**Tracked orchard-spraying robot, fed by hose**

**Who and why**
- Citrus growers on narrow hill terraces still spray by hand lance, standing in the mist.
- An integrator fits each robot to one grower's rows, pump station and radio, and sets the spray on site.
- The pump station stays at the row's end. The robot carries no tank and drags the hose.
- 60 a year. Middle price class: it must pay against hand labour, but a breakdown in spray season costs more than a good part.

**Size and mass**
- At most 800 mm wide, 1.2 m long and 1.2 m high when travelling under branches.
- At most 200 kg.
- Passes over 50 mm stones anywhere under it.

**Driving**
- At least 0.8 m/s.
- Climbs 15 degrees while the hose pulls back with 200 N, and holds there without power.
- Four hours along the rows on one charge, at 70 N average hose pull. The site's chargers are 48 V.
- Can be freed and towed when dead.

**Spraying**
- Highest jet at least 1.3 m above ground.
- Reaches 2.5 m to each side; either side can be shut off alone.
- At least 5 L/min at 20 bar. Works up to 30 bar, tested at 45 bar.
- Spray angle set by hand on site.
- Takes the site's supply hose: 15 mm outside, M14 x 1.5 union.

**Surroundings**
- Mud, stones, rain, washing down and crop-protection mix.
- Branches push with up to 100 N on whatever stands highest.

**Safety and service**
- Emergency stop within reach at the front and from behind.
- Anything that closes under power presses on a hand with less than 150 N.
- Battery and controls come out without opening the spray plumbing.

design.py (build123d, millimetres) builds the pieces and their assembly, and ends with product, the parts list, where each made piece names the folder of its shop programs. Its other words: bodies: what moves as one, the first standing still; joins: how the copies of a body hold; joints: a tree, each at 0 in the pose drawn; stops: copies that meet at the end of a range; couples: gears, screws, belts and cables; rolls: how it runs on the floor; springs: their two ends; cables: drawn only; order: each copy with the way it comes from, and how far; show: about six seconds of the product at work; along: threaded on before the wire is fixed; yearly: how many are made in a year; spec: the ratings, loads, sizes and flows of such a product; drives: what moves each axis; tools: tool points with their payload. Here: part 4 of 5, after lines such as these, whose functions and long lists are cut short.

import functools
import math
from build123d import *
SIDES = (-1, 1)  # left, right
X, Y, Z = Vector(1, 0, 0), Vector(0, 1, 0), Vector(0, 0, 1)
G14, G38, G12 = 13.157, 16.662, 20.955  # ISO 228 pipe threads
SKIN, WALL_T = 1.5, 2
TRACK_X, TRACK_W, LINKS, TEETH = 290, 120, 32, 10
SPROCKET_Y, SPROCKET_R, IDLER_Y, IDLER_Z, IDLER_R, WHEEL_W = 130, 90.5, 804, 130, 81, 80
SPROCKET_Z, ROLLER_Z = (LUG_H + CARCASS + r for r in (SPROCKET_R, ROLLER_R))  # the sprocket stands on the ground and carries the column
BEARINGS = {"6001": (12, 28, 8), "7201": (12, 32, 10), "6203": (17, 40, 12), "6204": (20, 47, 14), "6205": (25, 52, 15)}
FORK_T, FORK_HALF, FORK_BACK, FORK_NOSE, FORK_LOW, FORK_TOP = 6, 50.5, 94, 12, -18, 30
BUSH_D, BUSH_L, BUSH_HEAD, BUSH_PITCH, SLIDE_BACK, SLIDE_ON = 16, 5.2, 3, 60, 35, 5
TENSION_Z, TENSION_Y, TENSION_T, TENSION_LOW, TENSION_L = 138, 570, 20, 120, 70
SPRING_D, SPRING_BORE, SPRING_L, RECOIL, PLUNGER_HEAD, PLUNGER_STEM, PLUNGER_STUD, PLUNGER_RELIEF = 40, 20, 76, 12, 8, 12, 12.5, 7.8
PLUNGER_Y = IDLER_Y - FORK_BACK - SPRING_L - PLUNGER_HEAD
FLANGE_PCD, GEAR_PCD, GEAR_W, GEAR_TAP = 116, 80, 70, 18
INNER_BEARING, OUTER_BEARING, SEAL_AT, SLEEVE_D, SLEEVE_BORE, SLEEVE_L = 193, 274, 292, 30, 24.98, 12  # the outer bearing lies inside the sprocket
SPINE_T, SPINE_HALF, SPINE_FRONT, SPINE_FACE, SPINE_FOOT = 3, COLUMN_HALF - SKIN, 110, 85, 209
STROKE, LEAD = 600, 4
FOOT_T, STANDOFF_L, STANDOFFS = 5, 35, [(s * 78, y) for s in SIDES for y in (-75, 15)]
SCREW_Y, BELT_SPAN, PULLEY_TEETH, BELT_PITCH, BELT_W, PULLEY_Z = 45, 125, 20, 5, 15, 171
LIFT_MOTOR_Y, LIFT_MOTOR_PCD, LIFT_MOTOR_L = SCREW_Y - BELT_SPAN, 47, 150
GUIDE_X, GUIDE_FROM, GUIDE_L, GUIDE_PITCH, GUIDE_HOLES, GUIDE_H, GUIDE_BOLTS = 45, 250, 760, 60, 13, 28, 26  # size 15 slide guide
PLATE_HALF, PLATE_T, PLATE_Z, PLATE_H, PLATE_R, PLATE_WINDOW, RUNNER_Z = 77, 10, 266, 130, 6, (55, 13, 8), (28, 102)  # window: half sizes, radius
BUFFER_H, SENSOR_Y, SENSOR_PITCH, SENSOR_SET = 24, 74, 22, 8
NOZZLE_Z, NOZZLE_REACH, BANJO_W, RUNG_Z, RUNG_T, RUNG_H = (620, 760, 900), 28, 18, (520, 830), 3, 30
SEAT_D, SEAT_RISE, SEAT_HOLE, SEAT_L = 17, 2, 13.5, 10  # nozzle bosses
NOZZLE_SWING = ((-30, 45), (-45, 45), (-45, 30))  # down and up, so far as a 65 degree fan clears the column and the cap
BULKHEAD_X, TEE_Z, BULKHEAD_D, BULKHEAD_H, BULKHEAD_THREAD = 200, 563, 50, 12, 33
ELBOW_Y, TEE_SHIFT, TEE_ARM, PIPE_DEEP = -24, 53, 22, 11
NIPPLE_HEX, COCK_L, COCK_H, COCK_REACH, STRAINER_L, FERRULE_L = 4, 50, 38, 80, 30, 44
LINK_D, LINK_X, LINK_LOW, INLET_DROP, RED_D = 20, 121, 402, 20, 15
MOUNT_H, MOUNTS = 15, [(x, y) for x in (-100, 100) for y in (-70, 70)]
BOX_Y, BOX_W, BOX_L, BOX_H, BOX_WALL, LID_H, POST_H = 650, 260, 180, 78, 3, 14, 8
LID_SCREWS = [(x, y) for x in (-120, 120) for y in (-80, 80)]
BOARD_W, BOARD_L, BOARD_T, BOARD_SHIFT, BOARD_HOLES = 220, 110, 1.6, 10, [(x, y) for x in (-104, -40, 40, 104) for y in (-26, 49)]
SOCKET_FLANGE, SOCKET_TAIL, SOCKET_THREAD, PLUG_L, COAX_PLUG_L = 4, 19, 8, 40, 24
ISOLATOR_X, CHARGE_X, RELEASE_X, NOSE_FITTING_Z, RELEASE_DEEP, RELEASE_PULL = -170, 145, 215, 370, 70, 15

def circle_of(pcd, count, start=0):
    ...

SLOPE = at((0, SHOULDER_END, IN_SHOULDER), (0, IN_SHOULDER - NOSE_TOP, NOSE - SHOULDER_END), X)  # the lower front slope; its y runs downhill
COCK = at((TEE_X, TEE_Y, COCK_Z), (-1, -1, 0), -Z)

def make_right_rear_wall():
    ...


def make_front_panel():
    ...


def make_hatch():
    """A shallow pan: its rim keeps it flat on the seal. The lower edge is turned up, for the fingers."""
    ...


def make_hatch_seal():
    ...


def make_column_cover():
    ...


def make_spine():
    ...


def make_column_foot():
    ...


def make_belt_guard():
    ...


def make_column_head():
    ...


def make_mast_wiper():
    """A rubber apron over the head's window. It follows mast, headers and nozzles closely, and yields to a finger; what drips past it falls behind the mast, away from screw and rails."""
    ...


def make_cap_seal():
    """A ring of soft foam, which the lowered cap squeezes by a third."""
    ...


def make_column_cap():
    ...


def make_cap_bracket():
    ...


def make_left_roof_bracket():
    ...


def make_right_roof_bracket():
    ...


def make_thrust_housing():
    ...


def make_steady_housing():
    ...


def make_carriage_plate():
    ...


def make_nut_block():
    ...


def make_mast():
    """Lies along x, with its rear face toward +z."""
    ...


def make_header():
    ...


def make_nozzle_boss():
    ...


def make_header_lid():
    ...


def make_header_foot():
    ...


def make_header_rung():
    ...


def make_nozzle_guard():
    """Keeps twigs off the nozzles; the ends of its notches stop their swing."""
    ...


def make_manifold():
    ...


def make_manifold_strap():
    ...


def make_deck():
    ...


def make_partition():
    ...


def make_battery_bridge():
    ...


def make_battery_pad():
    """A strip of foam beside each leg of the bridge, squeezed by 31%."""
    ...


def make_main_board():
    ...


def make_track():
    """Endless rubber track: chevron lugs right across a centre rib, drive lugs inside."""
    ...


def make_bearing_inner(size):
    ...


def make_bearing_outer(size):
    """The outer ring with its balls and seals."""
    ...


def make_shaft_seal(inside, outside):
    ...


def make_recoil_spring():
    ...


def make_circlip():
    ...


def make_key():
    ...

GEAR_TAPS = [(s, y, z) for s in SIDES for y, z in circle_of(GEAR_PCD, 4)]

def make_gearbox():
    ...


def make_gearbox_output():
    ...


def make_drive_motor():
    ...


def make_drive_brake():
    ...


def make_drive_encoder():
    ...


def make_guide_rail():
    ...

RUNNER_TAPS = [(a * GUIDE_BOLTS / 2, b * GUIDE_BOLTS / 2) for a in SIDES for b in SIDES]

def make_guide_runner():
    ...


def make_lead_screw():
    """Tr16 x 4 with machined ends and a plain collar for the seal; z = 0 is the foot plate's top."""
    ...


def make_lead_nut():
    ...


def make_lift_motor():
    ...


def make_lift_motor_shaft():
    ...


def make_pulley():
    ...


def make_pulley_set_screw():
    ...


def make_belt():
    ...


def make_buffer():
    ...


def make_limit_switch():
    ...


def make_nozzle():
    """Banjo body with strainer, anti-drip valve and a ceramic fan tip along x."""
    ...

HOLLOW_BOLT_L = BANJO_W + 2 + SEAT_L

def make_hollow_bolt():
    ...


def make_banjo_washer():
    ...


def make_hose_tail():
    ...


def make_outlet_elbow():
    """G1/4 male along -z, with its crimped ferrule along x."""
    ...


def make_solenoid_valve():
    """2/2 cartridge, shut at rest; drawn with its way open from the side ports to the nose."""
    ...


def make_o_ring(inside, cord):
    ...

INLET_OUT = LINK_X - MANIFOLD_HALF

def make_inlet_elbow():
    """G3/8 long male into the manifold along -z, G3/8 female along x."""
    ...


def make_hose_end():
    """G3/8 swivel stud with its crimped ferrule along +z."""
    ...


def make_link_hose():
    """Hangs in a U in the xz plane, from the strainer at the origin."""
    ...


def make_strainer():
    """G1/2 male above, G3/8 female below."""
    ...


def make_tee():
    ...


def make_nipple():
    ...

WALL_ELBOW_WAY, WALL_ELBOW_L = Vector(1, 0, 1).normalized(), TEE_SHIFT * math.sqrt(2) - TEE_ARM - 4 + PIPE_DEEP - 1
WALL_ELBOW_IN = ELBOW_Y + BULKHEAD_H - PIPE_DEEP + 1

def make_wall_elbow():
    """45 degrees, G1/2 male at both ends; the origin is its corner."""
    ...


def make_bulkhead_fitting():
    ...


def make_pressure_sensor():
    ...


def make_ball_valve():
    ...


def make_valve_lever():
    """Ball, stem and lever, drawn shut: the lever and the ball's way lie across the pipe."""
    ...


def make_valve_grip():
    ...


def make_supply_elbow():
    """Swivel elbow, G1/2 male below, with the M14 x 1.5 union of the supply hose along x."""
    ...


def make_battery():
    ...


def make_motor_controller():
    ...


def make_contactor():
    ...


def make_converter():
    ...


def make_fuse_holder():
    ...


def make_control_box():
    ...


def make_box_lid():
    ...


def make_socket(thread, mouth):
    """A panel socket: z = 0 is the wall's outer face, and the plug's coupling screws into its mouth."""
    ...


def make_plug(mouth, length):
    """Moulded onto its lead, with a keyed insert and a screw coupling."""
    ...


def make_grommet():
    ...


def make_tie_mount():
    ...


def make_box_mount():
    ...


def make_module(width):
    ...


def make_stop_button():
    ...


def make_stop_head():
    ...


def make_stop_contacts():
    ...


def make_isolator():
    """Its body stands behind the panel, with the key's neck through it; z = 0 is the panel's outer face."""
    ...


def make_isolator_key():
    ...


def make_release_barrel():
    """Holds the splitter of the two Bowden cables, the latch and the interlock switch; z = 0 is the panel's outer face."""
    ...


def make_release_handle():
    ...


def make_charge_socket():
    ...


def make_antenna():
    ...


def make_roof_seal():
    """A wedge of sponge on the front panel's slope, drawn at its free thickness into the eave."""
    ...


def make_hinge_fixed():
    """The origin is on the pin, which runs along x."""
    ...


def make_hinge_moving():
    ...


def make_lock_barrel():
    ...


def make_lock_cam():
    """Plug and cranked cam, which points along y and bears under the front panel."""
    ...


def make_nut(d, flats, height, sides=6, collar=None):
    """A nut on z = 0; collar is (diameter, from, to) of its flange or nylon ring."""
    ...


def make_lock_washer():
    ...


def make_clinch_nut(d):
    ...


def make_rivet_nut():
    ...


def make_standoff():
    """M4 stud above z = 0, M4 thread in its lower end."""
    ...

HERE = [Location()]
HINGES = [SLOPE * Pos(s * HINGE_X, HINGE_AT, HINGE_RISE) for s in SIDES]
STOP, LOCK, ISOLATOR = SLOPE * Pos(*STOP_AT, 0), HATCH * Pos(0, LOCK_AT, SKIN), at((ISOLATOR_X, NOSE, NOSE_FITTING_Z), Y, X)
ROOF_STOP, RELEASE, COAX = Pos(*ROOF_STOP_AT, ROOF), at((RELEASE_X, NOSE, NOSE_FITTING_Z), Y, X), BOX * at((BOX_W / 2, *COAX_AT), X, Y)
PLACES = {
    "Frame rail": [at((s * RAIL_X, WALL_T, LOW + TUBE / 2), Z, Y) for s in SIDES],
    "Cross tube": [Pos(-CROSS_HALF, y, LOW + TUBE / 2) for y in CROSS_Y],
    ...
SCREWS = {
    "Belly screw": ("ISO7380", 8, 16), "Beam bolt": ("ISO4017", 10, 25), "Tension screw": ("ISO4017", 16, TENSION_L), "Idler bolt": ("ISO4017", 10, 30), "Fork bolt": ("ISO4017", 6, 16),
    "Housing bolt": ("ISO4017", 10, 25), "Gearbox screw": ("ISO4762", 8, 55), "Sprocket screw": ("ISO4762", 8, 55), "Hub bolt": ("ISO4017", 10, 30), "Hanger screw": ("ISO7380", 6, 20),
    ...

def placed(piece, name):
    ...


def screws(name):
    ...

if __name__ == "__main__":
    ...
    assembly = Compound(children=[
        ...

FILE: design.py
        Location() * make_right_rear_wall(),  # Right rear wall-1
        Location() * make_front_panel(),  # Front panel-1
        *placed(make_hatch(), "Hatch"),  # Hatch
        *placed(make_hatch_seal(), "Hatch seal"),  # Hatch seal
        Location() * make_column_cover(),  # Column cover-1
        Location() * make_spine(),  # Spine-1
        *placed(make_column_foot(), "Column foot"),  # Column foot

        *placed(make_belt_guard(), "Belt guard"),  # Belt guard
        *placed(make_column_head(), "Column head"),  # Column head
        *placed(make_mast_wiper(), "Mast wiper"),  # Mast wiper
        *placed(make_cap_seal(), "Cap seal"),  # Cap seal
        *placed(make_column_cap(), "Column cap"),  # Column cap
        *placed(make_cap_bracket(), "Cap bracket"),  # Cap bracket
        Location() * make_left_roof_bracket(),  # Left roof bracket-1
        Location() * make_right_roof_bracket(),  # Right roof bracket-1
        *placed(make_thrust_housing(), "Thrust housing"),  # Thrust housing
        *placed(make_steady_housing(), "Steady housing"),  # Steady housing
        *placed(make_carriage_plate(), "Carriage plate"),  # Carriage plate
        *placed(make_nut_block(), "Nut block"),  # Nut block
        *placed(make_mast(), "Mast"),  # Mast
        *placed(make_header(), "Header"),  # Header
        *placed(make_nozzle_boss(), "Nozzle boss"),  # Nozzle boss
        *placed(make_header_lid(), "Header lid"),  # Header lid
        *placed(make_header_foot(), "Header foot"),  # Header foot
        *placed(make_header_rung(), "Header rung"),  # Header rung
        *placed(make_nozzle_guard(), "Nozzle guard"),  # Nozzle guard
        *placed(make_manifold(), "Manifold"),  # Manifold
        *placed(make_manifold_strap(), "Manifold strap"),  # Manifold strap
        *placed(make_deck(), "Deck"),  # Deck
        *placed(make_partition(), "Partition"),  # Partition
        Location() * make_battery_bridge(),  # Battery bridge-1
        *placed(make_battery_pad(), "Battery pad"),  # Battery pad
        *placed(make_main_board(), "Main board"),  # Main board
        *placed(make_track(), "Track"),  # Track
        *placed(make_gearbox(), "Gearbox"),  # Gearbox
        *placed(make_gearbox_output(), "Gearbox output"),  # Gearbox output
        *placed(make_drive_motor(), "Drive motor"),  # Drive motor
        *placed(make_drive_brake(), "Drive brake"),  # Drive brake
        *placed(make_drive_encoder(), "Drive encoder"),  # Drive encoder
        *placed(make_circlip(), "Circlip"),  # Circlip
        *placed(make_shaft_seal(SLEEVE_D, BEARINGS["6205"][1]), "Shaft seal"),  # Shaft seal
        *placed(make_shaft_seal(16, 24), "Thrust seal"),  # Thrust seal
        *placed(make_recoil_spring(), "Recoil spring"),  # Recoil spring
        *placed(make_key(), "Key"),  # Key
        *placed(make_guide_rail(), "Guide rail"),  # Guide rail
        *placed(make_guide_runner(), "Guide runner"),  # Guide runner
        *placed(make_lead_screw(), "Lead screw"),  # Lead screw
        *placed(make_lead_nut(), "Lead nut"),  # Lead nut
        *placed(make_lift_motor(), "Lift motor"),  # Lift motor
        *placed(make_lift_motor_shaft(), "Lift motor shaft"),  # Lift motor shaft
        *placed(make_pulley(), "Pulley"),  # Pulley
        *placed(make_belt(), "Belt"),  # Belt
        *placed(make_buffer(), "Buffer"),  # Buffer
        *placed(make_limit_switch(), "Limit switch"),  # Limit switch
        *placed(make_standoff(), "Standoff"),  # Standoff
        *placed(make_nozzle(), "Nozzle"),  # Nozzle
        *placed(make_banjo_washer(), "Banjo washer"),  # Banjo washer
        *placed(make_hollow_bolt(), "Hollow bolt"),  # Hollow bolt
        *placed(make_hose_tail(), "Hose tail"),  # Hose tail
        *placed(make_outlet_elbow(), "Outlet elbow"),  # Outlet elbow
        *placed(make_solenoid_valve(), "Solenoid valve"),  # Solenoid valve
        *placed(make_o_ring(14, 2), "Body ring"),  # Body ring
        *placed(make_o_ring(9.5, 1.5), "Nose ring"),  # Nose ring
        *placed(make_inlet_elbow(), "Inlet elbow"),  # Inlet elbow
        *placed(make_hose_end(), "Hose end"),  # Hose end
        *placed(make_link_hose(), "Link hose"),  # Link hose
        *placed(make_strainer(), "Strainer"),  # Strainer
        *placed(make_tee(), "Tee"),  # Tee
        *placed(make_nipple(), "Nipple"),  # Nipple
        *placed(make_ball_valve(), "Ball valve"),  # Ball valve
        *placed(make_valve_lever(), "Valve lever"),  # Valve lever
        *placed(make_valve_grip(), "Valve grip"),  # Valve grip
        *placed(make_supply_elbow(), "Supply elbow"),  # Supply elbow
        *placed(make_wall_elbow(), "Wall elbow"),  # Wall elbow
        *placed(make_bulkhead_fitting(), "Bulkhead fitting"),  # Bulkhead fitting
        *placed(make_pressure_sensor(), "Pressure sensor"),  # Pressure sensor
        *placed(make_battery(), "Battery"),  # Battery
        *placed(make_motor_controller(), "Motor controller"),  # Motor controller
        *placed(make_contactor(), "Contactor"),  # Contactor
        *placed(make_converter(), "Converter"),  # Converter
        *placed(make_fuse_holder(), "Fuse holder"),  # Fuse holder
        *placed(make_control_box(), "Control box"),  # Control box
        *placed(make_box_lid(), "Box lid"),  # Box lid
        *placed(make_box_mount(), "Box mount"),  # Box mount
        *placed(make_socket(16, 12), "Signal socket"),  # Signal socket
        *placed(make_plug(12, PLUG_L), "Signal plug"),  # Signal plug
        *placed(make_socket(16, 12), "Power socket"),  # Power socket
        *placed(make_plug(12, PLUG_L), "Power plug"),  # Power plug
        *placed(make_socket(12, 8), "Coax socket"),  # Coax socket
        *placed(make_plug(8, COAX_PLUG_L), "Coax plug"),  # Coax plug
        *placed(make_stop_button(), "Stop button"),  # Stop button
        *placed(make_stop_head(), "Stop head"),  # Stop head
        *placed(make_stop_contacts(), "Stop contacts"),  # Stop contacts
        *placed(make_isolator(), "Isolator"),  # Isolator
        *placed(make_isolator_key(), "Isolator key"),  # Isolator key
        *placed(make_release_barrel(), "Release barrel"),  # Release barrel
        *placed(make_release_handle(), "Release handle"),  # Release handle
        *placed(make_charge_socket(), "Charge socket"),  # Charge socket
        *placed(make_antenna(), "Antenna"),  # Antenna
        *placed(make_roof_seal(), "Roof seal"),  # Roof seal
        *placed(make_lock_barrel(), "Lock barrel"),  # Lock barrel
        *placed(make_lock_cam(), "Lock cam"),  # Lock cam
        *placed(make_rivet_nut(), "Rivet nut"),  # Rivet nut
        *placed(make_tie_mount(), "Tie mount"),  # Tie mount
        *placed(make_pulley_set_screw(), "Set screw"),  # Set screw
        *placed(make_module(45), "Radio receiver"),  # Radio receiver
        *placed(make_module(30), "Tilt sensor"),  # Tilt sensor
        *placed(make_hinge_fixed(), "Hinge leaf"),  # Hinge leaf
        *placed(make_hinge_moving(), "Hatch leaf"),  # Hatch leaf
        *placed(make_grommet(), "Spine grommet"),  # Spine grommet
        *placed(make_grommet(), "Deck grommet"),  # Deck grommet
        *placed(make_rivet_nut(), "Mast nut"),  # Mast nut
        *placed(make_rivet_nut(), "Hanger nut"),  # Hanger nut
        *placed(make_bearing_inner("6203"), "Roller inner ring"),  # Roller inner ring
        *placed(make_bearing_outer("6203"), "Roller outer ring"),  # Roller outer ring
        *placed(make_bearing_inner("6204"), "Idler inner ring"),  # Idler inner ring
        *placed(make_bearing_outer("6204"), "Idler outer ring"),  # Idler outer ring
        *placed(make_bearing_inner("6205"), "Drive inner ring"),  # Drive inner ring
        *placed(make_bearing_outer("6205"), "Drive outer ring"),  # Drive outer ring
        *placed(make_bearing_inner("7201"), "Thrust inner ring"),  # Thrust inner ring
        *placed(make_bearing_outer("7201"), "Thrust outer ring"),  # Thrust outer ring
        *placed(make_bearing_inner("6001"), "Steady inner ring"),  # Steady inner ring
        *placed(make_bearing_outer("6001"), "Steady outer ring"),  # Steady outer ring
        *placed(make_clinch_nut(6), "Fender nut"),  # Fender nut
        *placed(make_clinch_nut(6), "Wall nut"),  # Wall nut
        *placed(make_clinch_nut(6), "Front nut"),  # Front nut
        *placed(make_clinch_nut(6), "Column nut"),  # Column nut
        *placed(make_clinch_nut(5), "Hinge nut"),  # Hinge nut
        *placed(make_clinch_nut(5), "Deck nut"),  # Deck nut
        *placed(make_clinch_nut(5), "Head nut"),  # Head nut
        *placed(make_clinch_nut(5), "Stay nut"),  # Stay nut
        *placed(make_clinch_nut(4), "Rail nut"),  # Rail nut
        *placed(make_lock_washer(), "Housing washer"),  # Housing washer
        *placed(make_lock_washer(), "Hub washer"),  # Hub washer
        *placed(make_nut(10, 17, 8), "Weld nut"),  # Weld nut
        *placed(make_nut(12, 18, 12, collar=(26, 0, 2)), "Axle nut"),  # Axle nut
        *placed(make_nut(16, 24, 8), "Tension nut"),  # Tension nut
        *placed(make_nut(10, 16, 8.4, collar=(15, 0, 11.4)), "Plunger nut"),  # Plunger nut
        *placed(make_nut(8, 14, 6.5, sides=4), "Belly nut"),  # Belly nut
        *placed(make_nut(16, 19, 3), "Socket nut"),  # Socket nut
        *placed(make_nut(12, 17, 7, collar=(18, 0, 1)), "Shaft nut"),  # Shaft nut
        *placed(make_nut(19, 22, 3), "Lock nut"),  # Lock nut
        *placed(make_nut(BULKHEAD_THREAD, 41, 8), "Bulkhead nut"),  # Bulkhead nut
        *placed(make_nut(22, 27, 5), "Panel nut"),  # Panel nut
        *placed(make_nut(22, 27, 5), "Roof nut"),  # Roof nut
        *placed(make_nut(12, 15, 4), "Antenna nut"),  # Antenna nut
        *screws("Belly screw"),  # Belly screw
        *screws("Hanger screw"),  # Hanger screw
        *screws("Beam bolt"),  # Beam bolt
        *screws("Tension screw"),  # Tension screw
        *screws("Idler bolt"),  # Idler bolt
        *screws("Fork bolt"),  # Fork bolt
        *screws("Housing bolt"),  # Housing bolt
        *screws("Gearbox screw"),  # Gearbox screw
        *screws("Sprocket screw"),  # Sprocket screw
        *screws("Hub bolt"),  # Hub bolt
        *screws("Hood screw"),  # Hood screw
        *screws("Panel screw"),  # Panel screw
        *screws("Nose screw"),  # Nose screw
        *screws("Hinge screw"),  # Hinge screw
        *screws("Guard screw"),  # Guard screw
        *screws("Cap screw"),  # Cap screw
        *screws("Column screw"),  # Column screw
        *screws("Cover screw"),  # Cover screw
        *screws("Head screw"),  # Head screw
        *screws("Lap screw"),  # Lap screw
        *screws("Stay screw"),  # Stay screw
        *screws("Bracket screw"),  # Bracket screw
        *screws("Spine bolt"),  # Spine bolt
        *screws("Rail screw"),  # Rail screw
        *screws("Runner screw"),  # Runner screw
        *screws("Block screw"),  # Block screw
        *screws("Lead nut screw"),  # Lead nut screw
        *screws("Steady screw"),  # Steady screw
        *screws("Foot screw"),  # Foot screw
        *screws("Sensor screw"),  # Sensor screw
        *screws("Mast screw"),  # Mast screw
        *screws("Rung screw"),  # Rung screw
        *screws("Manifold screw"),  # Manifold screw
        *screws("Deck screw"),  # Deck screw
        *screws("Unit screw"),  # Unit screw
        *screws("Bridge screw"),  # Bridge screw
        *screws("Mount screw"),  # Mount screw
        *screws("Lid screw"),  # Lid screw
        *screws("Board screw"),  # Board screw
    ])


# ---------------------------------------------------------------- the product


def every(*pieces):
    return [f"{piece}-{k + 1}" for piece in pieces for k in range(len(PLACES.get(piece, HERE)))]


def share(index, shares, *pieces):
    """One of so many equal shares of each piece's copies: a side, a wheel, a nozzle."""
    return [copy for piece in pieces for k, copy in enumerate(every(piece)) if k * shares // len(every(piece)) == index]


def pairs(kind, many, few):
    """Joins each of many to its own one of few."""
    many, few = (every(v) if isinstance(v, str) else v for v in (many, few))
    return [[copy, few[k * len(few) // len(many)], kind] for k, copy in enumerate(many)]


def made(material, finish, *pieces):
    return {piece: {"folder": piece.lower().replace(" ", "_"), "material": material, "finish": finish} for piece in pieces}


def bought(name, material, finish, grams, *threads):
    return {"bought": name, "material": material, "finish": finish, "grams": grams, **({"threads": list(threads)} if threads else {})}


def male(d, pitch, start, end):
    start, end = (Z * p if isinstance(p, (int, float)) else Vector(p) for p in (start, end))
    return {"male": True, "d": d, "pitch": pitch, "from": start, "to": end}


def female(d, pitch, start, end):
    return {**male(d, pitch, start, end), "male": False}


GREY, BLACK, STEEL = "#77736f paint", "#24282a paint", "stainless steel"
FINE, COARSE = 1.337, 1.814  # pitches of G1/4 and G3/8, and of G1/2
GEARMOTOR = "brushless gear motor 48 V 500 W 3000 rpm, helical-bevel 33:1 with 25 mm hollow shaft, 4 N m spring brake with cable release, 1024-line encoder, IP67"
LIFT_MOTOR = "planetary gear motor 56 mm, 24 V 60 W, 5:1, 600 rpm, 0.85 N m, encoder, IP65"
GUIDE = f"dry-running slide guide 15, hard anodised rail {GUIDE_L} long, two carriages with polymer pads and adjustable play, 4 kN"
LEAD_SCREW = "stainless lead screw Tr16x4, 800 long, machined ends with seal collar, with dry-running polymer flange nut"
SOLENOID = "cartridge solenoid valve 2/2, shut at rest, M16 x 1.5, 24 V 8 W, 50 bar, with FKM O-rings 14 x 2 and 9.5 x 1.5"
RELEASE_NAME = "latching pull handle for a 22 mm hole, 15 of travel, with two Bowden cables and a break contact 24 V 10 A, IP66"
PULLEY, LINK_HOSE = "timing pulley HTD 5M, 20 teeth, 15 mm belt, bore 10", "braided hose DN 10, 100 bar, with crimped G3/8 swivel ends"
BALL_VALVE, BOX_NAME = "ball valve G1/2, female, short lever, DN 15, 63 bar", "enclosure IP66, polycarbonate, 260 x 180 x 92, with gasket"
STOP_NAME, ISOLATOR_NAME = "mushroom emergency-stop switch for a 22 mm hole, latching, two break contacts 24 V 10 A, IP66", "battery isolator switch 48 V 100 A with key"
HINGE_NAME, LOCK_NAME = "torque hinge 44 x 64, offset 9.5, 2.3 N m", "quarter-turn lock 19 mm with gasket and cranked cam 40"
CODINGS = {"Signal": "A-coded, 3 to 8 poles", "Power": "T-coded, 4 poles, 12 A"}
IN_SPRAY = ("Spine bolt", "Rail screw", "Runner screw", "Block screw", "Lead nut screw", "Mast screw")  # A2 stainless, as are all button heads

PIECES = {
    **made("mild steel S235", BLACK, "Frame rail", "Cross tube", "Hoop strut", "Hoop upright", "Hoop shoulder", "Hoop top", "Hoop tie", "Left hull side", "Right hull side", "Hull tie", "Skid bar",
           "Frame bush", "Track beam", "Beam boss", "Tension block", "Tow eye"),
    **made("aluminium 5052-H32", BLACK, "Belly plate", "Left gearbox pan", "Right gearbox pan"),
    **made("steel DC01", BLACK, "Fender", "Battery tray", "Battery bridge"),
    **made("steel DC01", GREY, "Hood", "Left rear wall", "Right rear wall", "Front panel", "Hatch", "Column cover", "Belt guard", "Column cap", "Cap bracket"),
    **made("mild steel S235", GREY, "Spine", "Column foot", "Column head", "Manifold strap", "Left roof bracket", "Right roof bracket"),
    **made("mild steel S235", "zinc steel", "Idler fork", "Roller spacer", "Idler spacer"),
    **made("steel C45", "zinc steel", "Roller axle", "Idler axle", "Sprocket hub", "Recoil plunger"),
    **made("steel C45", "blackened steel", "Sprocket"),
    **made("alloy steel 42CrMo4", "blackened steel", "Half shaft"),
    **made("acetal (POM)", "black plastic", "Roller", "Idler"),
    **made("stainless steel 420", "ground steel", "Seal sleeve"),
    **made("rubber", "black rubber", "Mast wiper"),
    **made("phosphor bronze", "bronze", "Guide bush", "Fork bush"),
    **made("aluminium 6061-T6", "aluminium", "Drive housing", "Sprocket rim", "Hub cap", "Thrust housing", "Steady housing", "Carriage plate", "Nut block"),
    **made("aluminium 6063-T6", "aluminium", "Mast"),
    **made("aluminium 5052-H32", "aluminium", "Deck"),
    **made("stainless steel 304", STEEL, "Header", "Nozzle boss", "Header lid", "Header foot", "Header rung", "Nozzle guard", "Manifold", "Partition"),
    **made("foam", "black foam", "Hatch seal", "Cap seal", "Battery pad"),
    **made("FR4", "green", "Main board"),
    **{name: {"bought": f"{standard} M{d}x{length}", **({"finish": STEEL} if standard == "ISO7380" or name in IN_SPRAY else {})} for name, (standard, d, length) in SCREWS.items()},
    **{f"{name} {ring} ring": {"bought": f"BEARING {size}"} for name, size in (("Roller", 6203), ("Idler", 6204), ("Drive", 6205)) for ring in ("inner", "outer")},  # all 2RS
    **{f"Thrust {ring} ring": bought("stainless angular contact ball bearing 7201 B 2RS", "stainless steel 420", STEEL, grams) for ring, grams in (("inner", 12), ("outer", 25))},
    **{f"Steady {ring} ring": bought("stainless deep groove ball bearing 6001 2RS", "stainless steel 420", STEEL, grams) for ring, grams in (("inner", 7), ("outer", 15))},
    **{name: {"bought": "CLINCH M6"} for name in ("Fender nut", "Wall nut", "Front nut", "Column nut")},
    **{name: {"bought": "CLINCH M5"} for name in ("Hinge nut", "Deck nut", "Head nut", "Stay nut")},
    "Rail nut": {"bought": "CLINCH M4"},
    **{name: bought("wedge-locking washer pair M10, 10.7 x 21 x 2.5, glued as one", "steel", "zinc steel", 4.7) for name in ("Housing washer", "Hub washer")},
    **{name: bought("blind rivet nut M6, flat head, sheet 0.5-3, steel", "zinc steel", "zinc steel", 4.3, female(6, 1, -7.5, -14)) for name in ("Rivet nut", "Mast nut", "Hanger nut")},
    **{name: {**bought("slit push-in rubber grommet with tapered lip, hole 20, bore 15, panel 3", "rubber", "black rubber", 1.8), "flexible": True} for name in ("Spine grommet", "Deck grommet")},
    "Tension nut": {"bought": "ISO4035 M16"},
    "Plunger nut": {"bought": "ISO7040 M10"},
    "Recoil spring": bought("die spring ISO 10243 40 x 20 x 102, medium, 81 N/mm", "spring steel", "blue paint", 300),
    "Belly nut": bought("square weld nut DIN 928 M8, unplated", "mild steel S235", BLACK, 7, female(8, 1.25, 0, 6.5)),
    "Weld nut": bought("hexagon weld nut DIN 929 M10, unplated", "mild steel S235", BLACK, 12, female(10, 1.5, 0, 8)),
    "Axle nut": bought("serrated flange nut M12, class 8, zinc plated, DIN 6923", "steel, class 8", "zinc steel", 22, female(12, 1.75, 0, 12)),
    "Shaft nut": bought("bearing lock nut M12 x 1", "steel", "blackened steel", 8, female(12, 1, 0, 7)),
    "Standoff": bought("hexagon standoff M4 x 35, male-female, 7 across flats", "stainless steel 303", STEEL, 11, male(4, 0.7, 0, 6), female(4, 0.7, -STANDOFF_L, 10 - STANDOFF_L)),
    "Track": bought(f"rubber track belt {TRACK_W} x 60 x {LINKS}, steel cord", "rubber NR", "#2b2a29 rubber", 5600),
    "Gearbox": bought(GEARMOTOR, "aluminium", "#5b6670 paint", 2600, *[female(8, 1.25, (s * GEAR_W / 2, y, z), (s * (GEAR_W / 2 - GEAR_TAP), y, z)) for s, y, z in GEAR_TAPS]),
    "Gearbox output": bought(GEARMOTOR, "steel", "ground steel", 1100),
    "Drive motor": bought(GEARMOTOR, "aluminium", "black paint", 3200),
    "Drive brake": bought(GEARMOTOR, "steel", "zinc steel", 950),
    "Drive encoder": bought(GEARMOTOR, "aluminium", "blue paint", 150),
    "Circlip": bought("bore circlip DIN 472 52 x 2, groove 55 x 2.15", "spring steel", "blackened spring steel", 8.8),
    "Shaft seal": bought("rotary shaft seal 30 x 52 x 7, type AS, nbr", "rubber", "black rubber", 20),
    "Thrust seal": bought("rotary shaft seal 16 x 24 x 7, type A, fkm", "rubber FKM", "black rubber", 3),
    "Key": bought("parallel key DIN6885 A 8 x 7 x 36, steel C45", "steel C45", "bright steel", 15),
    # The left rail guides; the right one's carriages are of the floating kind, and take up 0.5 across and in height.
    "Guide rail": bought(GUIDE, "aluminium 6063", "dark grey paint", 460),
    "Guide runner": bought(GUIDE, "aluminium 6063", "aluminium", 110, *[female(4, 0.7, (*p, GUIDE_H), (*p, GUIDE_H - 5)) for p in RUNNER_TAPS]),
    "Lead screw": bought(LEAD_SCREW, "stainless steel 304", STEEL, 1050, male(12, 1, -FOOT_T - 4, 0)),
    "Lead nut": bought(LEAD_SCREW, "acetal (POM)", "#d8c77a plastic", 28),
    "Lift motor": bought(LIFT_MOTOR, "steel", "black paint", 1250, *[female(5, 0.8, (*p, 0), (*p, 13)) for p in circle_of(LIFT_MOTOR_PCD, 4)]),
    "Lift motor shaft": bought(LIFT_MOTOR, "steel", "ground steel", 75),
    "Pulley": bought(PULLEY, "aluminium 6061", "aluminium", 41, *[female(4, 0.7, 4 * Z + 5 * way, 4 * Z + 11.5 * way) for way in (X, Y)]),
    "Set screw": {"bought": "ISO4026 M4x6"},
    "Belt": {**bought("timing belt round-tooth 5 mm, 15 wide, endless, 350 long, 70 teeth", "rubber", "black rubber", 18), "flexible": True},
    "Buffer": bought("ring buffer 34 x 20 x 24, polyurethane 90 Shore A", "rubber PU", "black rubber", 16),
    "Limit switch": bought("inductive limit switch 18 x 18 x 36, 24 V, 8 mm range on all metals (factor 1), IP67", "PBT", "yellow plastic", 30, *[female(3, 0.5, (s * SENSOR_PITCH / 2, 0, 0), (s * SENSOR_PITCH / 2, 0, 9)) for s in SIDES]),
    "Nozzle": bought("banjo fan nozzle with strainer, anti-drip valve and 65 degree ceramic tip, 1 L/min at 20 bar", "stainless steel 316", STEEL, 50),
    "Banjo washer": bought("fabric-reinforced FKM sealing washer 10 x 16 x 1.2", "rubber FKM", "green rubber", 0.25),
    "Hollow bolt": bought("hollow bolt DIN 7643 M10 x 1", "stainless steel 316", STEEL, 20, male(10, 1, -HOLLOW_BOLT_L, SEAT_L + 1 - HOLLOW_BOLT_L)),
    "Hose tail": bought("crimped swivel hose end G1/4 for DN 5 thermoplastic hose", "stainless steel 316", STEEL, 30, male(G14, FINE, -FINE, -8)),
    "Outlet elbow": bought("crimped 90 degree swivel hose end G1/4 for DN 5 thermoplastic hose", "stainless steel 316", STEEL, 50, male(G14, FINE, -FINE, -8)),
    "Solenoid valve": bought(SOLENOID, "stainless steel 316", "black plastic", 170, male(16, 1.5, -3.5, -12)),
    **{name: bought(SOLENOID, "rubber FKM", "green rubber", grams) for name, grams in (("Body ring", 0.3), ("Nose ring", 0.1))},
    "Inlet elbow": bought("elbow G3/8 long male to G3/8 female", "stainless steel 316", STEEL, 90, male(G38, FINE, -11, 0), female(G38, FINE, (INLET_DROP, 0, INLET_OUT), (INLET_DROP - PIPE_DEEP, 0, INLET_OUT))),
    "Hose end": bought(LINK_HOSE, "stainless steel 304", "#8b8580 paint", 80, male(G38, FINE, 0, -10)),
    "Link hose": bought(LINK_HOSE, "rubber NBR", "#2e2f35 rubber", 130),
    "Strainer": bought("in-line strainer G1/2 to G3/8, 80 mesh, 63 bar", "stainless steel 316", STEEL, 100, male(G12, COARSE, 1 - PIPE_DEEP, 0), female(G38, FINE, STRAINER_L, STRAINER_L - PIPE_DEEP)),
    "Tee": bought("tee G1/2 female", "stainless steel 316", STEEL, 110, *[female(G12, COARSE, end, end - end.normalized() * PIPE_DEEP) for end in (Z * TEE_ARM, Z * -TEE_ARM, X * (TEE_ARM + 4))]),
    "Nipple": bought("hexagon nipple G1/2", "stainless steel 316", STEEL, 40, male(G12, COARSE, 1 - PIPE_DEEP, 0), male(G12, COARSE, NIPPLE_HEX, NIPPLE_HEX + PIPE_DEEP - 1)),
    "Ball valve": bought(BALL_VALVE, "stainless steel 316", STEEL, 160, *[female(G12, COARSE, X * s * COCK_L / 2, X * s * (COCK_L / 2 - PIPE_DEEP)) for s in SIDES]),
    "Valve lever": bought(BALL_VALVE, "stainless steel 316", STEEL, 45),
    "Valve grip": bought(BALL_VALVE, "PVC", "#1f5fa8 plastic", 4),
    "Supply elbow": bought("swivel elbow G1/2 with hose union M14 x 1.5", "stainless steel 316", STEEL, 110, male(G12, COARSE, 1 - PIPE_DEEP, 0)),
    "Wall elbow": bought("45 degree bend G1/2 male", "stainless steel 316", STEEL, 115, male(G12, COARSE, WALL_ELBOW_IN, WALL_ELBOW_IN + PIPE_DEEP),
                         male(G12, COARSE, WALL_ELBOW_WAY * WALL_ELBOW_L, WALL_ELBOW_WAY * (WALL_ELBOW_L - PIPE_DEEP))),
    "Bulkhead fitting": bought("bulkhead fitting G1/2 to G1/4, M33 x 1.5, black oxide", "stainless steel 316", "blackened steel", 210, male(BULKHEAD_THREAD, 1.5, 0, -20), female(G12, COARSE, BULKHEAD_H, BULKHEAD_H - PIPE_DEEP), female(G14, FINE, -20, -8)),
    "Bulkhead nut": bought("lock nut M33 x 1.5", "steel", "blackened steel", 38, female(BULKHEAD_THREAD, 1.5, 0, 8)),
    "Pressure sensor": bought("pressure sensor G1/4, 0 to 60 bar, 5 V", "stainless steel 316", STEEL, 85, male(G14, FINE, 0, -11)),
    "Battery": bought("lithium iron phosphate battery pack 48 V 40 Ah, with BMS protection and thermistor, IP65", "steel", "#2d5a8c paint", 20000),
    "Motor controller": bought("dual brushless motor controller 48 V, 2 x 30 A, CAN, Hall and encoder inputs, IP65", "aluminium", "aluminium", 1100),
    "Contactor": bought("sealed contactor 48 V 100 A, 24 V coil, with precharge resistor and terminal boots", "PA6", "grey plastic", 330),
    "Converter": bought("DC-DC converter 48 V to 24 V 10 A, fused input, IP67", "aluminium", "aluminium", 300),
    "Fuse holder": bought("MIDI fuse 60 A 58 V in its sealed holder", "PA6", "red plastic", 70),
    "Control box": bought(BOX_NAME, "PC", "light grey plastic", 480, *[female(4, 0.7, (*p, BOX_H), (*p, BOX_H - 12)) for p in LID_SCREWS],
                          *[female(3, 0.5, (x, y + BOARD_SHIFT, BOX_WALL + POST_H), (x, y + BOARD_SHIFT, BOX_WALL)) for x, y in BOARD_HOLES]),
    "Box lid": bought(BOX_NAME, "PC", "clear", 210),
    "Box mount": bought("rubber buffer mount 15 x 15 M4, two tapped steel plates", "steel", "black rubber", 7, female(4, 0.7, 0, 6.5), female(4, 0.7, MOUNT_H, MOUNT_H - 6.5)),
    **{f"{name} socket": bought(f"M12 panel socket, {code}, M16 x 1.5 thread, with leads, IP67", "brass", "nickel", 22, male(16, 1.5, 0, 4 - SOCKET_TAIL), female(12, 1, SOCKET_FLANGE, SOCKET_FLANGE - SOCKET_THREAD))
       for name, code in CODINGS.items()},
    **{f"{name} plug": bought(f"moulded M12 plug, {code}, IP67", "PA6", "black plastic", 12, male(12, 1, 0, 1 - SOCKET_THREAD)) for name, code in CODINGS.items()},
    "Socket nut": bought("panel nut M16 x 1.5", "brass", "nickel", 3, female(16, 1.5, 0, 3)),
    "Coax socket": bought("coaxial bulkhead socket, M12 x 1 thread, with pigtail, IP67", "brass", "nickel", 14, male(12, 1, 0, 4 - SOCKET_TAIL), female(8, 1, SOCKET_FLANGE, SOCKET_FLANGE - SOCKET_THREAD)),
    "Coax plug": bought("coaxial plug with screw coupling, IP67", "brass", "nickel", 9, male(8, 1, 0, 1 - SOCKET_THREAD)),
    "Tie mount": bought("adhesive cable tie mount 19 x 19", "PA6", "black plastic", 1),
    "Radio receiver": bought("radio receiver 2.4 GHz, serial output, 5 V, with fail-safe", "ABS", "black plastic", 14),
    "Tilt sensor": bought("two-axis tilt sensor, analogue, 5 V", "ABS", "blue plastic", 10),
    "Stop button": bought(STOP_NAME, "PA6", "yellow plastic", 14, male(22, 1.5, -13, -0.5)),
    "Stop head": bought(STOP_NAME, "PA6", "red plastic", 14),
    "Stop contacts": bought(STOP_NAME, "PA6", "grey plastic", 28),
    "Isolator": bought(ISOLATOR_NAME, "PA6", "black plastic", 130, male(22, 1.5, -SKIN, 13)),
    "Isolator key": bought(ISOLATOR_NAME, "PA6", "red plastic", 12),
    "Charge socket": bought("charge socket 22 mm, 2 poles, 58 V 15 A, with cap", "brass", "nickel", 45, male(22, 1.5, -13, 0)),
    "Release barrel": bought(RELEASE_NAME, "aluminium", "black paint", 65, male(22, 1.5, -13, 0)),
    "Release handle": bought(RELEASE_NAME, "PA6", "yellow plastic", 25),
    **{name: bought("panel nut M22 x 1.5", "brass", "nickel", 9, female(22, 1.5, 0, 5)) for name in ("Panel nut", "Roof nut")},
    "Roof seal": bought("self-adhesive EPDM sponge wedge strip 10 x 7.5, 360 long", "foam", "black foam", 4),
    "Antenna": bought("stub antenna 2.4 GHz, M12 stud", "ABS", "black plastic", 40, male(12, 1, -12, 0)),
    "Antenna nut": bought("panel nut M12 x 1", "brass", "nickel", 3, female(12, 1, 0, 4)),
    "Hinge leaf": bought(HINGE_NAME, "zinc", "black paint", 32),
    "Hatch leaf": bought(HINGE_NAME, "zinc", "black paint", 38),
    "Lock barrel": bought(LOCK_NAME, "zinc", "chrome", 18, male(19, 1, 0, -16)),
    "Lock cam": bought(LOCK_NAME, "zinc", "zinc steel", 28),
    "Lock nut": bought(LOCK_NAME, "zinc steel", "zinc steel", 3, female(19, 1, 0, 3)),
}

SIDE_NAMES = ("left", "right")
ROLLERS, NOZZLES = len(PLACES["Roller"]), len(PLACES["Nozzle"])
BODIES = {
    "frame": every("Frame rail"),
    "mast": every("Mast", "Mast screw", "Mast nut", "Guide runner", "Carriage plate", "Runner screw", "Nut block", "Block screw", "Buffer", "Lead nut", "Lead nut screw", "Header", "Nozzle boss", "Header lid", "Header foot",
                  "Header rung", "Nozzle guard", "Rung screw", "Banjo washer", "Hollow bolt", "Column cap", "Cap bracket", "Cap screw", "Hose tail"),
    "lift screw": every("Lead screw", "Thrust inner ring", "Steady inner ring", "Shaft nut") + share(0, 2, "Pulley", "Set screw"),
    "lift motor": every("Lift motor shaft") + share(1, 2, "Pulley", "Set screw"),
    "hand valve": every("Valve lever", "Valve grip"),
    "hatch": every("Hatch", "Hatch seal", "Hatch leaf", "Lock barrel", "Lock nut") + share(1, 2, "Hinge screw", "Hinge nut"),
    "hatch lock": every("Lock cam"),
    "stop button": ["Stop head-1"],
    "roof stop": ["Stop head-2"],
    "brake release": every("Release handle"),
    "isolator": every("Isolator key"),
    **{f"nozzle {k + 1}": share(k, NOZZLES, "Nozzle") for k in range(NOZZLES)},
    **{f"roller {k + 1}": share(k, ROLLERS, "Roller", "Roller outer ring") for k in range(ROLLERS)},
}
JOINTS = [
    {"name": "lift", "type": "slide", "on": "frame", "moves": "mast", "at": [0, SCREW_Y, PLATE_Z], "axis": Z, "range": [0, STROKE]},
    {"name": "lift screw", "type": "hinge", "on": "frame", "moves": "lift screw", "at": [0, SCREW_Y, SPINE_FOOT], "axis": Z},
    {"name": "lift motor", "type": "hinge", "on": "frame", "moves": "lift motor", "at": [0, LIFT_MOTOR_Y, SPINE_FOOT], "axis": Z},
    {"name": "hand valve", "type": "hinge", "on": "frame", "moves": "hand valve", "at": COCK.position, "axis": -COCK.z_axis.direction, "range": [0, 90], "holds_by": ["Ball valve-1", "Valve lever-1"]},
    {"name": "hatch", "type": "hinge", "on": "frame", "moves": "hatch", "at": HINGES[0].position, "axis": X, "range": [0, 110], "after": {"hatch lock": 90}, "holds_by": ["Hinge leaf-1", "Hatch leaf-1"]},
    # The cam's ramp draws the hatch in by 4.5 between 65 and 42 degrees.
    {"name": "hatch lock", "type": "hinge", "on": "hatch", "moves": "hatch lock", "at": LOCK.position, "axis": LOCK.z_axis.direction, "range": [0, 90], "holds_by": ["Lock barrel-1", "Lock cam-1"]},
    *[{"name": name, "type": "slide", "on": "frame", "moves": name, "at": place.position, "axis": -place.z_axis.direction, "range": [0, 5], "holds_by": [f"Stop button-{n}", f"Stop head-{n}"]}
      for n, name, place in ((1, "stop button", STOP), (2, "roof stop", ROOF_STOP))],
    {"name": "brake release", "type": "slide", "on": "frame", "moves": "brake release", "at": RELEASE.position, "axis": Y, "range": [0, RELEASE_PULL], "holds_by": ["Release barrel-1", "Release handle-1"]},
    {"name": "isolator", "type": "hinge", "on": "frame", "moves": "isolator", "at": ISOLATOR.position, "axis": Y, "range": [0, 90], "holds_by": ["Isolator-1", "Isolator key-1"]},
    *[{"name": f"nozzle {k + 1}", "type": "hinge", "on": "mast", "moves": f"nozzle {k + 1}", "at": place.position, "axis": Y * (1 if place.position.X < 0 else -1), "range": list(NOZZLE_SWING[k % len(NOZZLE_Z)]),
       "holds_by": [f"Banjo washer-{NOZZLES + k + 1}", f"Nozzle-{k + 1}"]} for k, place in enumerate(PLACES["Nozzle"])],
    *[{"name": f"roller {k + 1}", "type": "hinge", "on": "frame", "moves": f"roller {k + 1}", "at": place.position, "axis": -X} for k, place in enumerate(PLACES["Roller"])],
]
COUPLES = [
    {"follows": "lift screw", "drive": "lift", "ratio": -360 / LEAD, "between": ["Lead screw-1", "Lead nut-1"], "unit": True},
    {"follows": "lift motor", "drive": "lift screw", "between": ["Pulley-2", "Pulley-1"], "belt": "Belt-1"},
]
# 0.85 N m on a Tr16x4 screw of 35% efficiency gives 470 N; the screw locks itself. The mast weighs 56 N.
# Going down, the H-bridge is held to 0.8 A, which is under 150 N with the mast's weight. The mast sinks only while the radio's key is held, its last 50 at 10 mm/s,
# and backs off when its encoder stalls. The spray valves open only above 550 of lift, where every fan clears the column.
DRIVES = [{"joint": "lift", "by": ["Lift motor-1", "Lift motor shaft-1"], "rated": 300, "peak": 470, "speed": 40, "brake": False}]
SPRINGS, STOPS = [], []

for k, (s, side) in enumerate(zip(SIDES, SIDE_NAMES)):
    n, x = k + 1, s * TRACK_X
    BODIES[f"{side} sprocket"] = share(k, 2, "Half shaft", "Gearbox output", "Drive inner ring", "Seal sleeve", "Key", "Sprocket hub", "Sprocket", "Sprocket rim", "Sprocket screw", "Hub cap", "Hub washer", "Hub bolt")
    BODIES[f"{side} fork"] = share(k, 2, "Idler fork", "Recoil spring", "Idler axle", "Idler inner ring", "Idler spacer", "Guide bush", "Fork bush", "Idler bolt", "Fork bolt")
    BODIES[f"{side} idler"] = share(k, 2, "Idler", "Idler outer ring")
    BODIES[f"{side} tensioner"] = share(k, 2, "Tension screw")
    BODIES[f"{side} plunger"] = share(k, 2, "Recoil plunger", "Plunger nut")
    JOINTS += [
        {"name": f"{side} sprocket", "type": "hinge", "on": "frame", "moves": f"{side} sprocket", "at": [x, SPROCKET_Y, SPROCKET_Z], "axis": -X},
        {"name": f"{side} tensioner", "type": "screw", "pitch": 2, "on": "frame", "moves": f"{side} tensioner", "at": [x, TENSION_Y, TENSION_Z], "axis": Y, "range": [-180 * SLIDE_BACK, 180 * SLIDE_ON],
         "after": {f"{side} fork": SLIDE_ON}},
        {"name": f"{side} fork", "type": "slide", "on": "frame", "moves": f"{side} fork", "at": [x, IDLER_Y, IDLER_Z], "axis": Y, "range": [-SLIDE_BACK, SLIDE_ON],
         "after": {f"{side} tensioner": -180 * SLIDE_BACK}, "holds_by": [f"Tension screw-{n}", f"Recoil plunger-{n}"]},  # the track keeps the plunger on the screw's tip, so the two move as one
        {"name": f"{side} recoil", "type": "slide", "on": f"{side} fork", "moves": f"{side} plunger", "at": [x, PLUNGER_Y, TENSION_Z], "axis": Y, "range": [0, RECOIL]},
        {"name": f"{side} idler", "type": "hinge", "on": f"{side} fork", "moves": f"{side} idler", "at": [x, IDLER_Y, IDLER_Z], "axis": -X},
    ]
    # The spring is fitted 26 short: the idler gives way from 2.1 kN, and 3.1 kN pays out 24 of track over a stone or packed mud.
    SPRINGS += [{"copy": f"Recoil spring-{n}", "from": [f"{side} plunger", [x, PLUNGER_Y + PLUNGER_HEAD, TENSION_Z]], "to": [f"{side} fork", [x, IDLER_Y - FORK_BACK, TENSION_Z]]}]
    STOPS += [{"joint": f"{side} recoil", "at": travel, "between": [f"{piece}-{n}", f"Idler fork-{n}"]} for travel, piece in ((0, "Plunger nut"), (RECOIL, "Recoil plunger"))]
    wheels = [(f"{side} idler", f"Idler-{n}"), *[(copy.lower().replace("-", " "), copy) for copy in share(k, 2, "Roller")]]
    COUPLES += [{"follows": joint, "drive": f"{side} sprocket", "between": [copy, f"Sprocket-{n}"], "belt": f"Track-{n}"} for joint, copy in wheels]
    # 1.6 N m x 33 x 0.9, and twice that for a short time. A slope of 20 degrees with 200 N of hose drag asks 44 N m.
    DRIVES += [{"joint": f"{side} sprocket", "by": [f"Gearbox-{n}", f"Gearbox output-{n}"], "rated": 47.5, "peak": 95, "speed": 545, "brake": True}]

HULLS, WALLS, PANS = ([f"{side} {piece}-1" for side in ("Left", "Right")] for piece in ("hull side", "rear wall", "gearbox pan"))
JOINS = [
    # MAG welds: the frame, the track beams and the spine
    *[[tube, rail, "weld"] for tube in every("Cross tube") for rail in every("Frame rail")],
    *pairs("weld", HULLS, "Frame rail"), *pairs("weld", "Fender", HULLS), *pairs("weld", "Weld nut", HULLS), *pairs("weld", "Belly nut", HULLS), *pairs("weld", every("Cross tube")[1:], "Battery tray"),
    *pairs("weld", "Hoop strut", every("Frame rail") * 2), *pairs("weld", "Hoop upright", "Hoop strut"), *pairs("weld", "Hoop shoulder", "Hoop upright"),
    *pairs("weld", "Hoop shoulder", "Hoop top"), *pairs("weld", share(0, 2, "Hoop upright"), "Hoop tie"),
    *pairs("weld", "Frame bush", ["Cross tube-1", "Hoop tie-1", "Hoop top-1"]), *pairs("weld", "Beam boss", "Track beam"), *pairs("weld", "Tension block", "Track beam"),
    *pairs("weld", every("Column foot", "Manifold strap"), "Spine"), ["Tow eye-1", "Cross tube-3", "weld"],
    *pairs("weld", HULLS, "Hull tie"), *pairs("weld", HULLS, "Skid bar"),  # 3 mm fillets all round, jigged from the drive housings' holes
    # spot welds under the cap; TIG welds on the belly and the headers
    *pairs("weld", PANS, "Belly plate"),
    *pairs("weld", "Cap bracket", "Column cap"), *pairs("weld", "Nozzle boss", "Header"), *pairs("weld", "Header lid", "Header"), *pairs("weld", "Header foot", "Header"), *pairs("weld", "Nozzle guard", "Header"),
    *[[rung, header, "weld"] for rung in every("Header rung") for header in every("Header")],
    # Each wheel is shut in between its bearings, and these between the axle's collar and its spacers.
    *[join for name in ("Roller", "Idler") for join in pairs("press", f"{name} outer ring", name) + pairs("press", f"{name} inner ring", f"{name} axle")],
    *pairs("press", "Drive inner ring", "Half shaft"), *pairs("press", "Drive outer ring", "Drive housing"), *pairs("press", "Shaft seal", "Drive housing"), *pairs("snap", "Circlip", "Drive housing"),
    *pairs("press", "Key", "Half shaft"), *pairs("press", every("Thrust inner ring", "Steady inner ring"), "Lead screw"),
    *pairs("press", "Seal sleeve", "Half shaft"), *pairs("press", every("Thrust outer ring", "Thrust seal"), "Thrust housing"), *pairs("press", "Steady outer ring", "Steady housing"),
    *pairs("press", "Fender nut", "Fender"), *pairs("press", "Wall nut", WALLS), *pairs("press", "Front nut", "Front panel"), *pairs("press", every("Column nut", "Rail nut", "Stay nut"), "Spine"), *pairs("press", "Head nut", "Column head"),
    *pairs("press", "Hinge nut", every("Front panel", "Hatch")), *pairs("press", "Deck nut", "Deck"), *pairs("crimp", "Mast nut", "Mast"), *pairs("crimp", "Hanger nut", "Frame rail"),
    *pairs("crimp", "Rivet nut", [*[f"Hoop upright-{k}" for k in (1, 3, 2, 4)], "Hoop top-1", *every("Cross tube"), "Cross tube-3"]),
    *pairs("snap", "Spine grommet", "Spine"), *pairs("snap", "Deck grommet", "Deck"),
    *pairs("glue", "Hatch seal", "Hatch"), *pairs("glue", "Roof seal", "Front panel"), *pairs("glue", "Mast wiper", "Column head"), *pairs("glue", "Cap seal", "Mast wiper"),
    *pairs("glue", "Tie mount", "Spine"), *pairs("glue", "Battery pad", "Battery bridge"), *pairs("glue", "Buffer", "Nut block"),
    *pairs("crimp", "Hose end", "Link hose"), *pairs("press", "Valve grip", "Valve lever"), *pairs("glue", every("Radio receiver", "Tilt sensor"), "Control box"),
]


def put(copies, way, travel):
    return {"put": every(copies) if isinstance(copies, str) and copies[0] != "@" else [copies] if isinstance(copies, str) else copies, "from": Vector(way), "travel": travel}


def first(copy):
    return {"put": [copy]}


def aside(name, way, travel, *steps):
    """A group that is built by itself and then put in."""
    return [{"group": name, "steps": list(steps)}, put(f"@{name}", way, travel)]


def fit(piece, part=(0, 1), travel=None):
    """Puts a piece's copies, or one share of them, in along their own z axes."""
    ways = {}
    for copy in share(*part, piece):
        ways.setdefault(tuple(round(v, 6) for v in PLACES[piece][int(copy.rpartition("-")[2]) - 1].z_axis.direction), []).append(copy)
    return [put(copies, way, travel or (SCREWS[piece][2] + 2 if piece in SCREWS else 20)) for way, copies in ways.items()]


def wheel(name, k, count):
    """A wheel with its bearings, axle and spacers."""
    ring = lambda a: put([f"{name} {which} ring-{2 * k + 1 + a}" for which in ("inner", "outer")], X * SIDES[a], 45)
    return [first(f"{name}-{k + 1}"), ring(0), put([f"{name} axle-{k + 1}"], X, 120), ring(1), *fit(f"{name} spacer", (k, count), 32)]


def hoop(k):
    strut, upright_, shoulder = (share(k, 2, f"Hoop {part}") for part in ("strut", "upright", "shoulder"))
    return aside(f"hoop {k + 1}", Z, 30, first(f"Hoop top-{k + 1}"), put(shoulder, Y, 30), put(upright_, Y, 30), put(strut, Y, 30), *([] if k else [put("Hoop tie", Y, 30)]))


def track_unit(k):
    side, n, out, mine = SIDE_NAMES[k], k + 1, X * SIDES[k], (k, 2)
    idler = aside(f"{side} fork", Y, 150, first(f"Idler fork-{n}"), put([f"Recoil spring-{n}"], -Y, 10), put([f"Recoil plunger-{n}"], -Y, 95), *fit("Plunger nut", mine),
                  *aside(f"{side} idler", Y, 120, *wheel("Idler", k, 2)))
    rollers = [step for j in range(ROLLERS // 2 * k, ROLLERS // 2 * n) for step in aside(f"roller {j + 1}", -Z, 80, *wheel("Roller", j, ROLLERS))]
    beam = aside(f"{side} beam", out, 40, first(f"Track beam-{n}"), put(share(*mine, "Beam boss"), -out, 10), put([f"Tension block-{n}"], -Z, 130),
                 *aside(f"{side} tensioner", -Y, 62, first(f"Tension screw-{n}"), put([f"Tension nut-{n}"], Y, 85)), *rollers, *fit("Axle nut", mine),
                 *idler, *fit("Guide bush", mine), *fit("Fork bush", mine), *fit("Idler bolt", mine), *fit("Fork bolt", mine))
    rings = lambda j: [f"Drive {which} ring-{2 * k + j}" for which in ("inner", "outer")]
    shaft = aside(f"{side} shaft", -out, 165, first(f"Half shaft-{n}"), put(rings(1), -out, 95), put([f"Key-{2 * k + 1}"], -Y, 10))
    cartridge = aside(f"{side} cartridge", out, 110, first(f"Drive housing-{n}"), *shaft, put(rings(2), out, 75), put([f"Circlip-{n}"], out, 60), put([f"Seal sleeve-{n}"], out, 60),
                      put([f"Shaft seal-{n}"], out, 55), put([f"Key-{2 * n}"], -Y, 10))
    rims = share(*mine, "Sprocket rim")[::SIDES[k]]
    sprocket = aside(f"{side} sprocket", out, 100, first(f"Sprocket hub-{n}"), put(rims[1:], -out, 70), put([f"Sprocket-{n}"], -out, 40), put(rims[:1], -out, 20), *fit("Sprocket screw", mine))
    gearmotor = {"put": share(*mine, "Gearbox", "Gearbox output", "Drive motor", "Drive brake", "Drive encoder"), "path": [-out * 25, -Z * 190]}
    bolts = {"put": share(*mine, "Beam bolt"), "path": [-out * 70, Z * 700]}
    return [*beam, bolts, gearmotor, *cartridge, *fit("Housing washer", mine), *fit("Housing bolt", mine),
            *fit("Gearbox screw", mine), *sprocket, *fit("Hub cap", mine), *fit("Hub washer", mine), *fit("Hub bolt", mine),
            {"put": [f"Track-{n}"], "in_place": "wound"}]  # an endless track, levered on with the idler run back


FRAME_STEPS = [first("Frame rail-1"), put("Cross tube", X, 20), put(["Frame rail-2"], X, 20), put("Battery tray", -Z, 30), put("Tow eye", Y, 10),
               *[step for k, s in enumerate(SIDES) for step in aside(f"{SIDE_NAMES[k]} hull", s * X, 50, first(HULLS[k]), *fit("Weld nut", (k, 2)), *fit("Belly nut", (k, 2), 5))],
               put("Hull tie", -Y, 30), put("Skid bar", -Y, 30), *hoop(0), *hoop(1), put("Frame bush", -Y, 25),
               *[step for k, s in enumerate(SIDES) for step in aside(f"{SIDE_NAMES[k]} fender", s * X, 50, first(f"Fender-{k + 1}"), *fit("Fender nut", (k, 2), 5))], *fit("Rivet nut"), *fit("Hanger nut")]
SCREW_STEPS = [put(every("Lead screw", "Lead nut"), Z, 10), put(["Nut block-2"], Z, 700), *fit("Lead nut screw"), put(["Buffer-2"], Z, 660), put(["Nut block-1"], -Z, 140), put(["Buffer-1"], -Z, 100),
               *aside("thrust housing", -Z, 75, first("Thrust housing-1"), put("Thrust seal", Z, 10)),
               put(share(1, 2, "Thrust inner ring", "Thrust outer ring"), -Z, 62), put(share(0, 2, "Thrust inner ring", "Thrust outer ring"), -Z, 52),
               *fit("Shaft nut", travel=42), put(every("Steady inner ring", "Steady outer ring"), Z, 12), put("Carriage plate", Y, 10), *fit("Block screw")]
HEADER_STEPS = [first("Header rung-1"), put("Header", Y, 10), put(["Header rung-2"], -Y, 10), put("Nozzle boss", -Y, 12), put("Header lid", Z, 10), put("Header foot", -Z, 10), put("Nozzle guard", -Y, 10), put(share(0, 2, "Banjo washer"), -Y, 25),
                put("Nozzle", -Y, 25), put(share(1, 2, "Banjo washer"), -Y, 10), *fit("Hollow bolt", travel=35), *fit("Hose tail")]
COLUMN_STEPS = [first("Spine-1"), put("Column foot", -Z, 10), put("Manifold strap", -Y, 40), *fit("Column nut", travel=5), *fit("Rail nut", travel=5), *fit("Stay nut", travel=5),
                *fit("Spine grommet", travel=8), *fit("Tie mount", travel=5),
                put("Guide rail", -Y, 10), *fit("Rail screw"), put(share(0, 2, "Guide runner")[:1] + share(1, 2, "Guide runner")[:1], Z, 760), put(["Guide runner-2", "Guide runner-4"], Z, 690),
                *aside("lift screw", Z, 890, *SCREW_STEPS), *fit("Foot screw", (0, 2)), *fit("Runner screw"), put("Limit switch", X, 2), *fit("Sensor screw"),
                *aside("head", Z, 30, first("Column head-1"), *fit("Head nut", travel=5), put("Steady housing", -Z, 10), *fit("Steady screw"), put("Mast wiper", Z, 10), put("Cap seal", Z, 10)), *fit("Head screw"),
                *aside("mast", Z, 800, first("Mast-1"), *fit("Mast nut"), *aside("headers", -Y, 40, *HEADER_STEPS), *fit("Rung screw"),
                       *aside("cap", Z, 45, first("Column cap-1"), put("Cap bracket", -Z, 10)), *fit("Cap screw")), *fit("Mast screw", travel=55),
                put(every("Lift motor", "Lift motor shaft"), Z, 45), *fit("Foot screw", (1, 2)), put("Pulley", -Z, 32), *fit("Set screw", travel=8),
                {"put": ["Belt-1"], "in_place": "wound"},  # an endless belt, which goes on with its pulleys
                put("Standoff", -Z, 10), put("Belt guard", -Z, 40), *fit("Guard screw")]
MANIFOLD_STEPS = [first("Manifold-1"), put(every("Solenoid valve", "Body ring", "Nose ring"), Z, 45), *fit("Outlet elbow")]
DECK_STEPS = [first("Deck-1"), *fit("Deck nut", travel=5), *fit("Deck grommet", travel=8), put(every("Partition", "Motor controller", "Contactor", "Converter", "Fuse holder"), Z, 10), *fit("Unit screw")]
BOX_STEPS = [first("Battery bridge-1"), put("Battery pad", -Z, 10), put("Box mount", Z, 10), *fit("Mount screw", (0, 2)), put("Control box", Z, 10), *fit("Mount screw", (1, 2)),
             put(every("Radio receiver", "Tilt sensor"), Z, 85), *fit("Signal socket"), *fit("Power socket"), *fit("Socket nut"), *fit("Coax socket"), *fit("Antenna nut", (1, 2)),
             put("Main board", Z, 85), *fit("Board screw"), put("Box lid", Z, 10), *fit("Lid screw")]
OUT = SLOPE.z_axis.direction
HATCH_STEPS = [first("Hatch-1"), *fit("Hinge nut", (1, 2), 5), put("Hatch seal", -OUT, 10), put(every("Hinge leaf", "Hatch leaf"), OUT, 10), *fit("Hinge screw", (1, 2)), *fit("Lock barrel"), *fit("Lock nut")]
FRONT_STEPS = [first("Front panel-1"), *fit("Front nut", travel=5), *fit("Hinge nut", (0, 2), 5), put(share(0, 2, "Stop button", "Stop head"), OUT, 20), *fit("Charge socket", travel=32), put("Isolator", -Y, 20),
               put(every("Release barrel", "Release handle"), Y, 75), *fit("Panel nut", travel=75), put(["Stop contacts-1"], -OUT, 10), put("Isolator key", Y, 15), *fit("Antenna"), *fit("Antenna nut", (0, 2)), put("Roof seal", Z, 10),
               *aside("hatch", OUT, 25, *HATCH_STEPS), *fit("Hinge screw", (0, 2)), put("Lock cam", -OUT, 25)]
# One fitting at a time, so that each has room to turn beside the wall; the ball valve is screwed on with its lever along the pipe, but drawn shut
VALVE_STEPS = [put("Tee", (1, -1, 0), 15), put("Strainer", -Z, 15), put("Nipple", Z, 15), put(every("Ball valve", "Valve lever", "Valve grip"), Z, 15), put("Supply elbow", Z, 15)]
ORDER = [
    *FRAME_STEPS, *track_unit(0), *track_unit(1),
    *aside("column", -Y, 130, *COLUMN_STEPS), *fit("Spine bolt"), *aside("manifold", -Y, 40, *MANIFOLD_STEPS), *fit("Manifold screw"),
    *aside("belly", -Z, 160, first("Belly plate-1"), put(PANS, -Z, 20)), *fit("Belly screw"), *fit("Hanger screw"), {"group": "deck", "steps": DECK_STEPS}, {"put": ["@deck"], "path": [Z * 12, Y * 760]},
    *[{"put": [copy], "path": [Z * 150, Y * 8, X * s * 220]} for copy, s in zip(every("Deck screw"), SIDES)],
    *aside("left wall", -Y, 40, first(WALLS[0]), *fit("Wall nut", (0, 2), 5)),
    *aside("right wall", -Y, 100, first(WALLS[1]), *fit("Wall nut", (1, 2), 5), *fit("Bulkhead fitting", travel=25), *fit("Bulkhead nut"), *fit("Pressure sensor")),
    {"put": ["Hood-1"], "path": [Y * 4, Z * 20, Y * 900]}, *fit("Hood screw"), put(share(1, 2, "Stop button", "Stop head"), Z, 20),
    *[{"put": [copy], "path": [-Z * 60, Y * 600]} for copy in ("Roof nut-1", "Stop contacts-2")],
    put(every("Left roof bracket", "Right roof bracket"), Z, 20), *fit("Bracket screw"), *fit("Stay screw"),
    # Battery, control box and front panel go in last, and come out again with the hood left on; so does the column's cover with the inlet elbow left in.
    put("Battery", Z, 400), *aside("control box", Z, 60, *BOX_STEPS), *fit("Bridge screw"), *fit("Signal plug"), *fit("Power plug"), *fit("Coax plug"),
    *aside("front", Y, 480, *FRONT_STEPS), *fit("Nose screw"), *fit("Panel screw"),
    *fit("Inlet elbow", travel=25), put("Column cover", -Y, 160), *fit("Column screw"), *fit("Cover screw"), *fit("Lap screw"), *fit("Wall elbow"), *VALVE_STEPS, put(every("Link hose", "Hose end"), -Z, 15),
]


def route(d, corners, bend):
    """Points and headings along straight runs that are joined by bends of so many diameters' radius, or as wide as the runs allow."""
    corners = [Vector(p) for p in corners]
    runs = [b - a for a, b in zip(corners, corners[1:])]
    through = [["frame", corners[0], runs[0].normalized()]]
    for k, (before, after) in enumerate(zip(runs, runs[1:])):
        room = min(run.length * (0.97 if end else 0.49) for run, end in ((before, k == 0), (after, k == len(runs) - 2)))
        reach = min(max(bend * d * math.tan(math.radians(before.get_angle(after)) / 2), 2 * d), room)
        through += [["frame", corners[k + 1] + run.normalized() * (way * reach), run.normalized()] for run, way in ((before, -1), (after, 1))]
    return [*through, ["frame", corners[-1], runs[-1].normalized()]]


def cable(d, colour, *corners, bend=4):
    return {"d": d, "finish": f"{colour} rubber", "through": route(d, corners, bend)}


def arch(d, colour, start, end, height):
    return cable(d, colour, start, (*start[:2], height), (*end[:2], height), end)
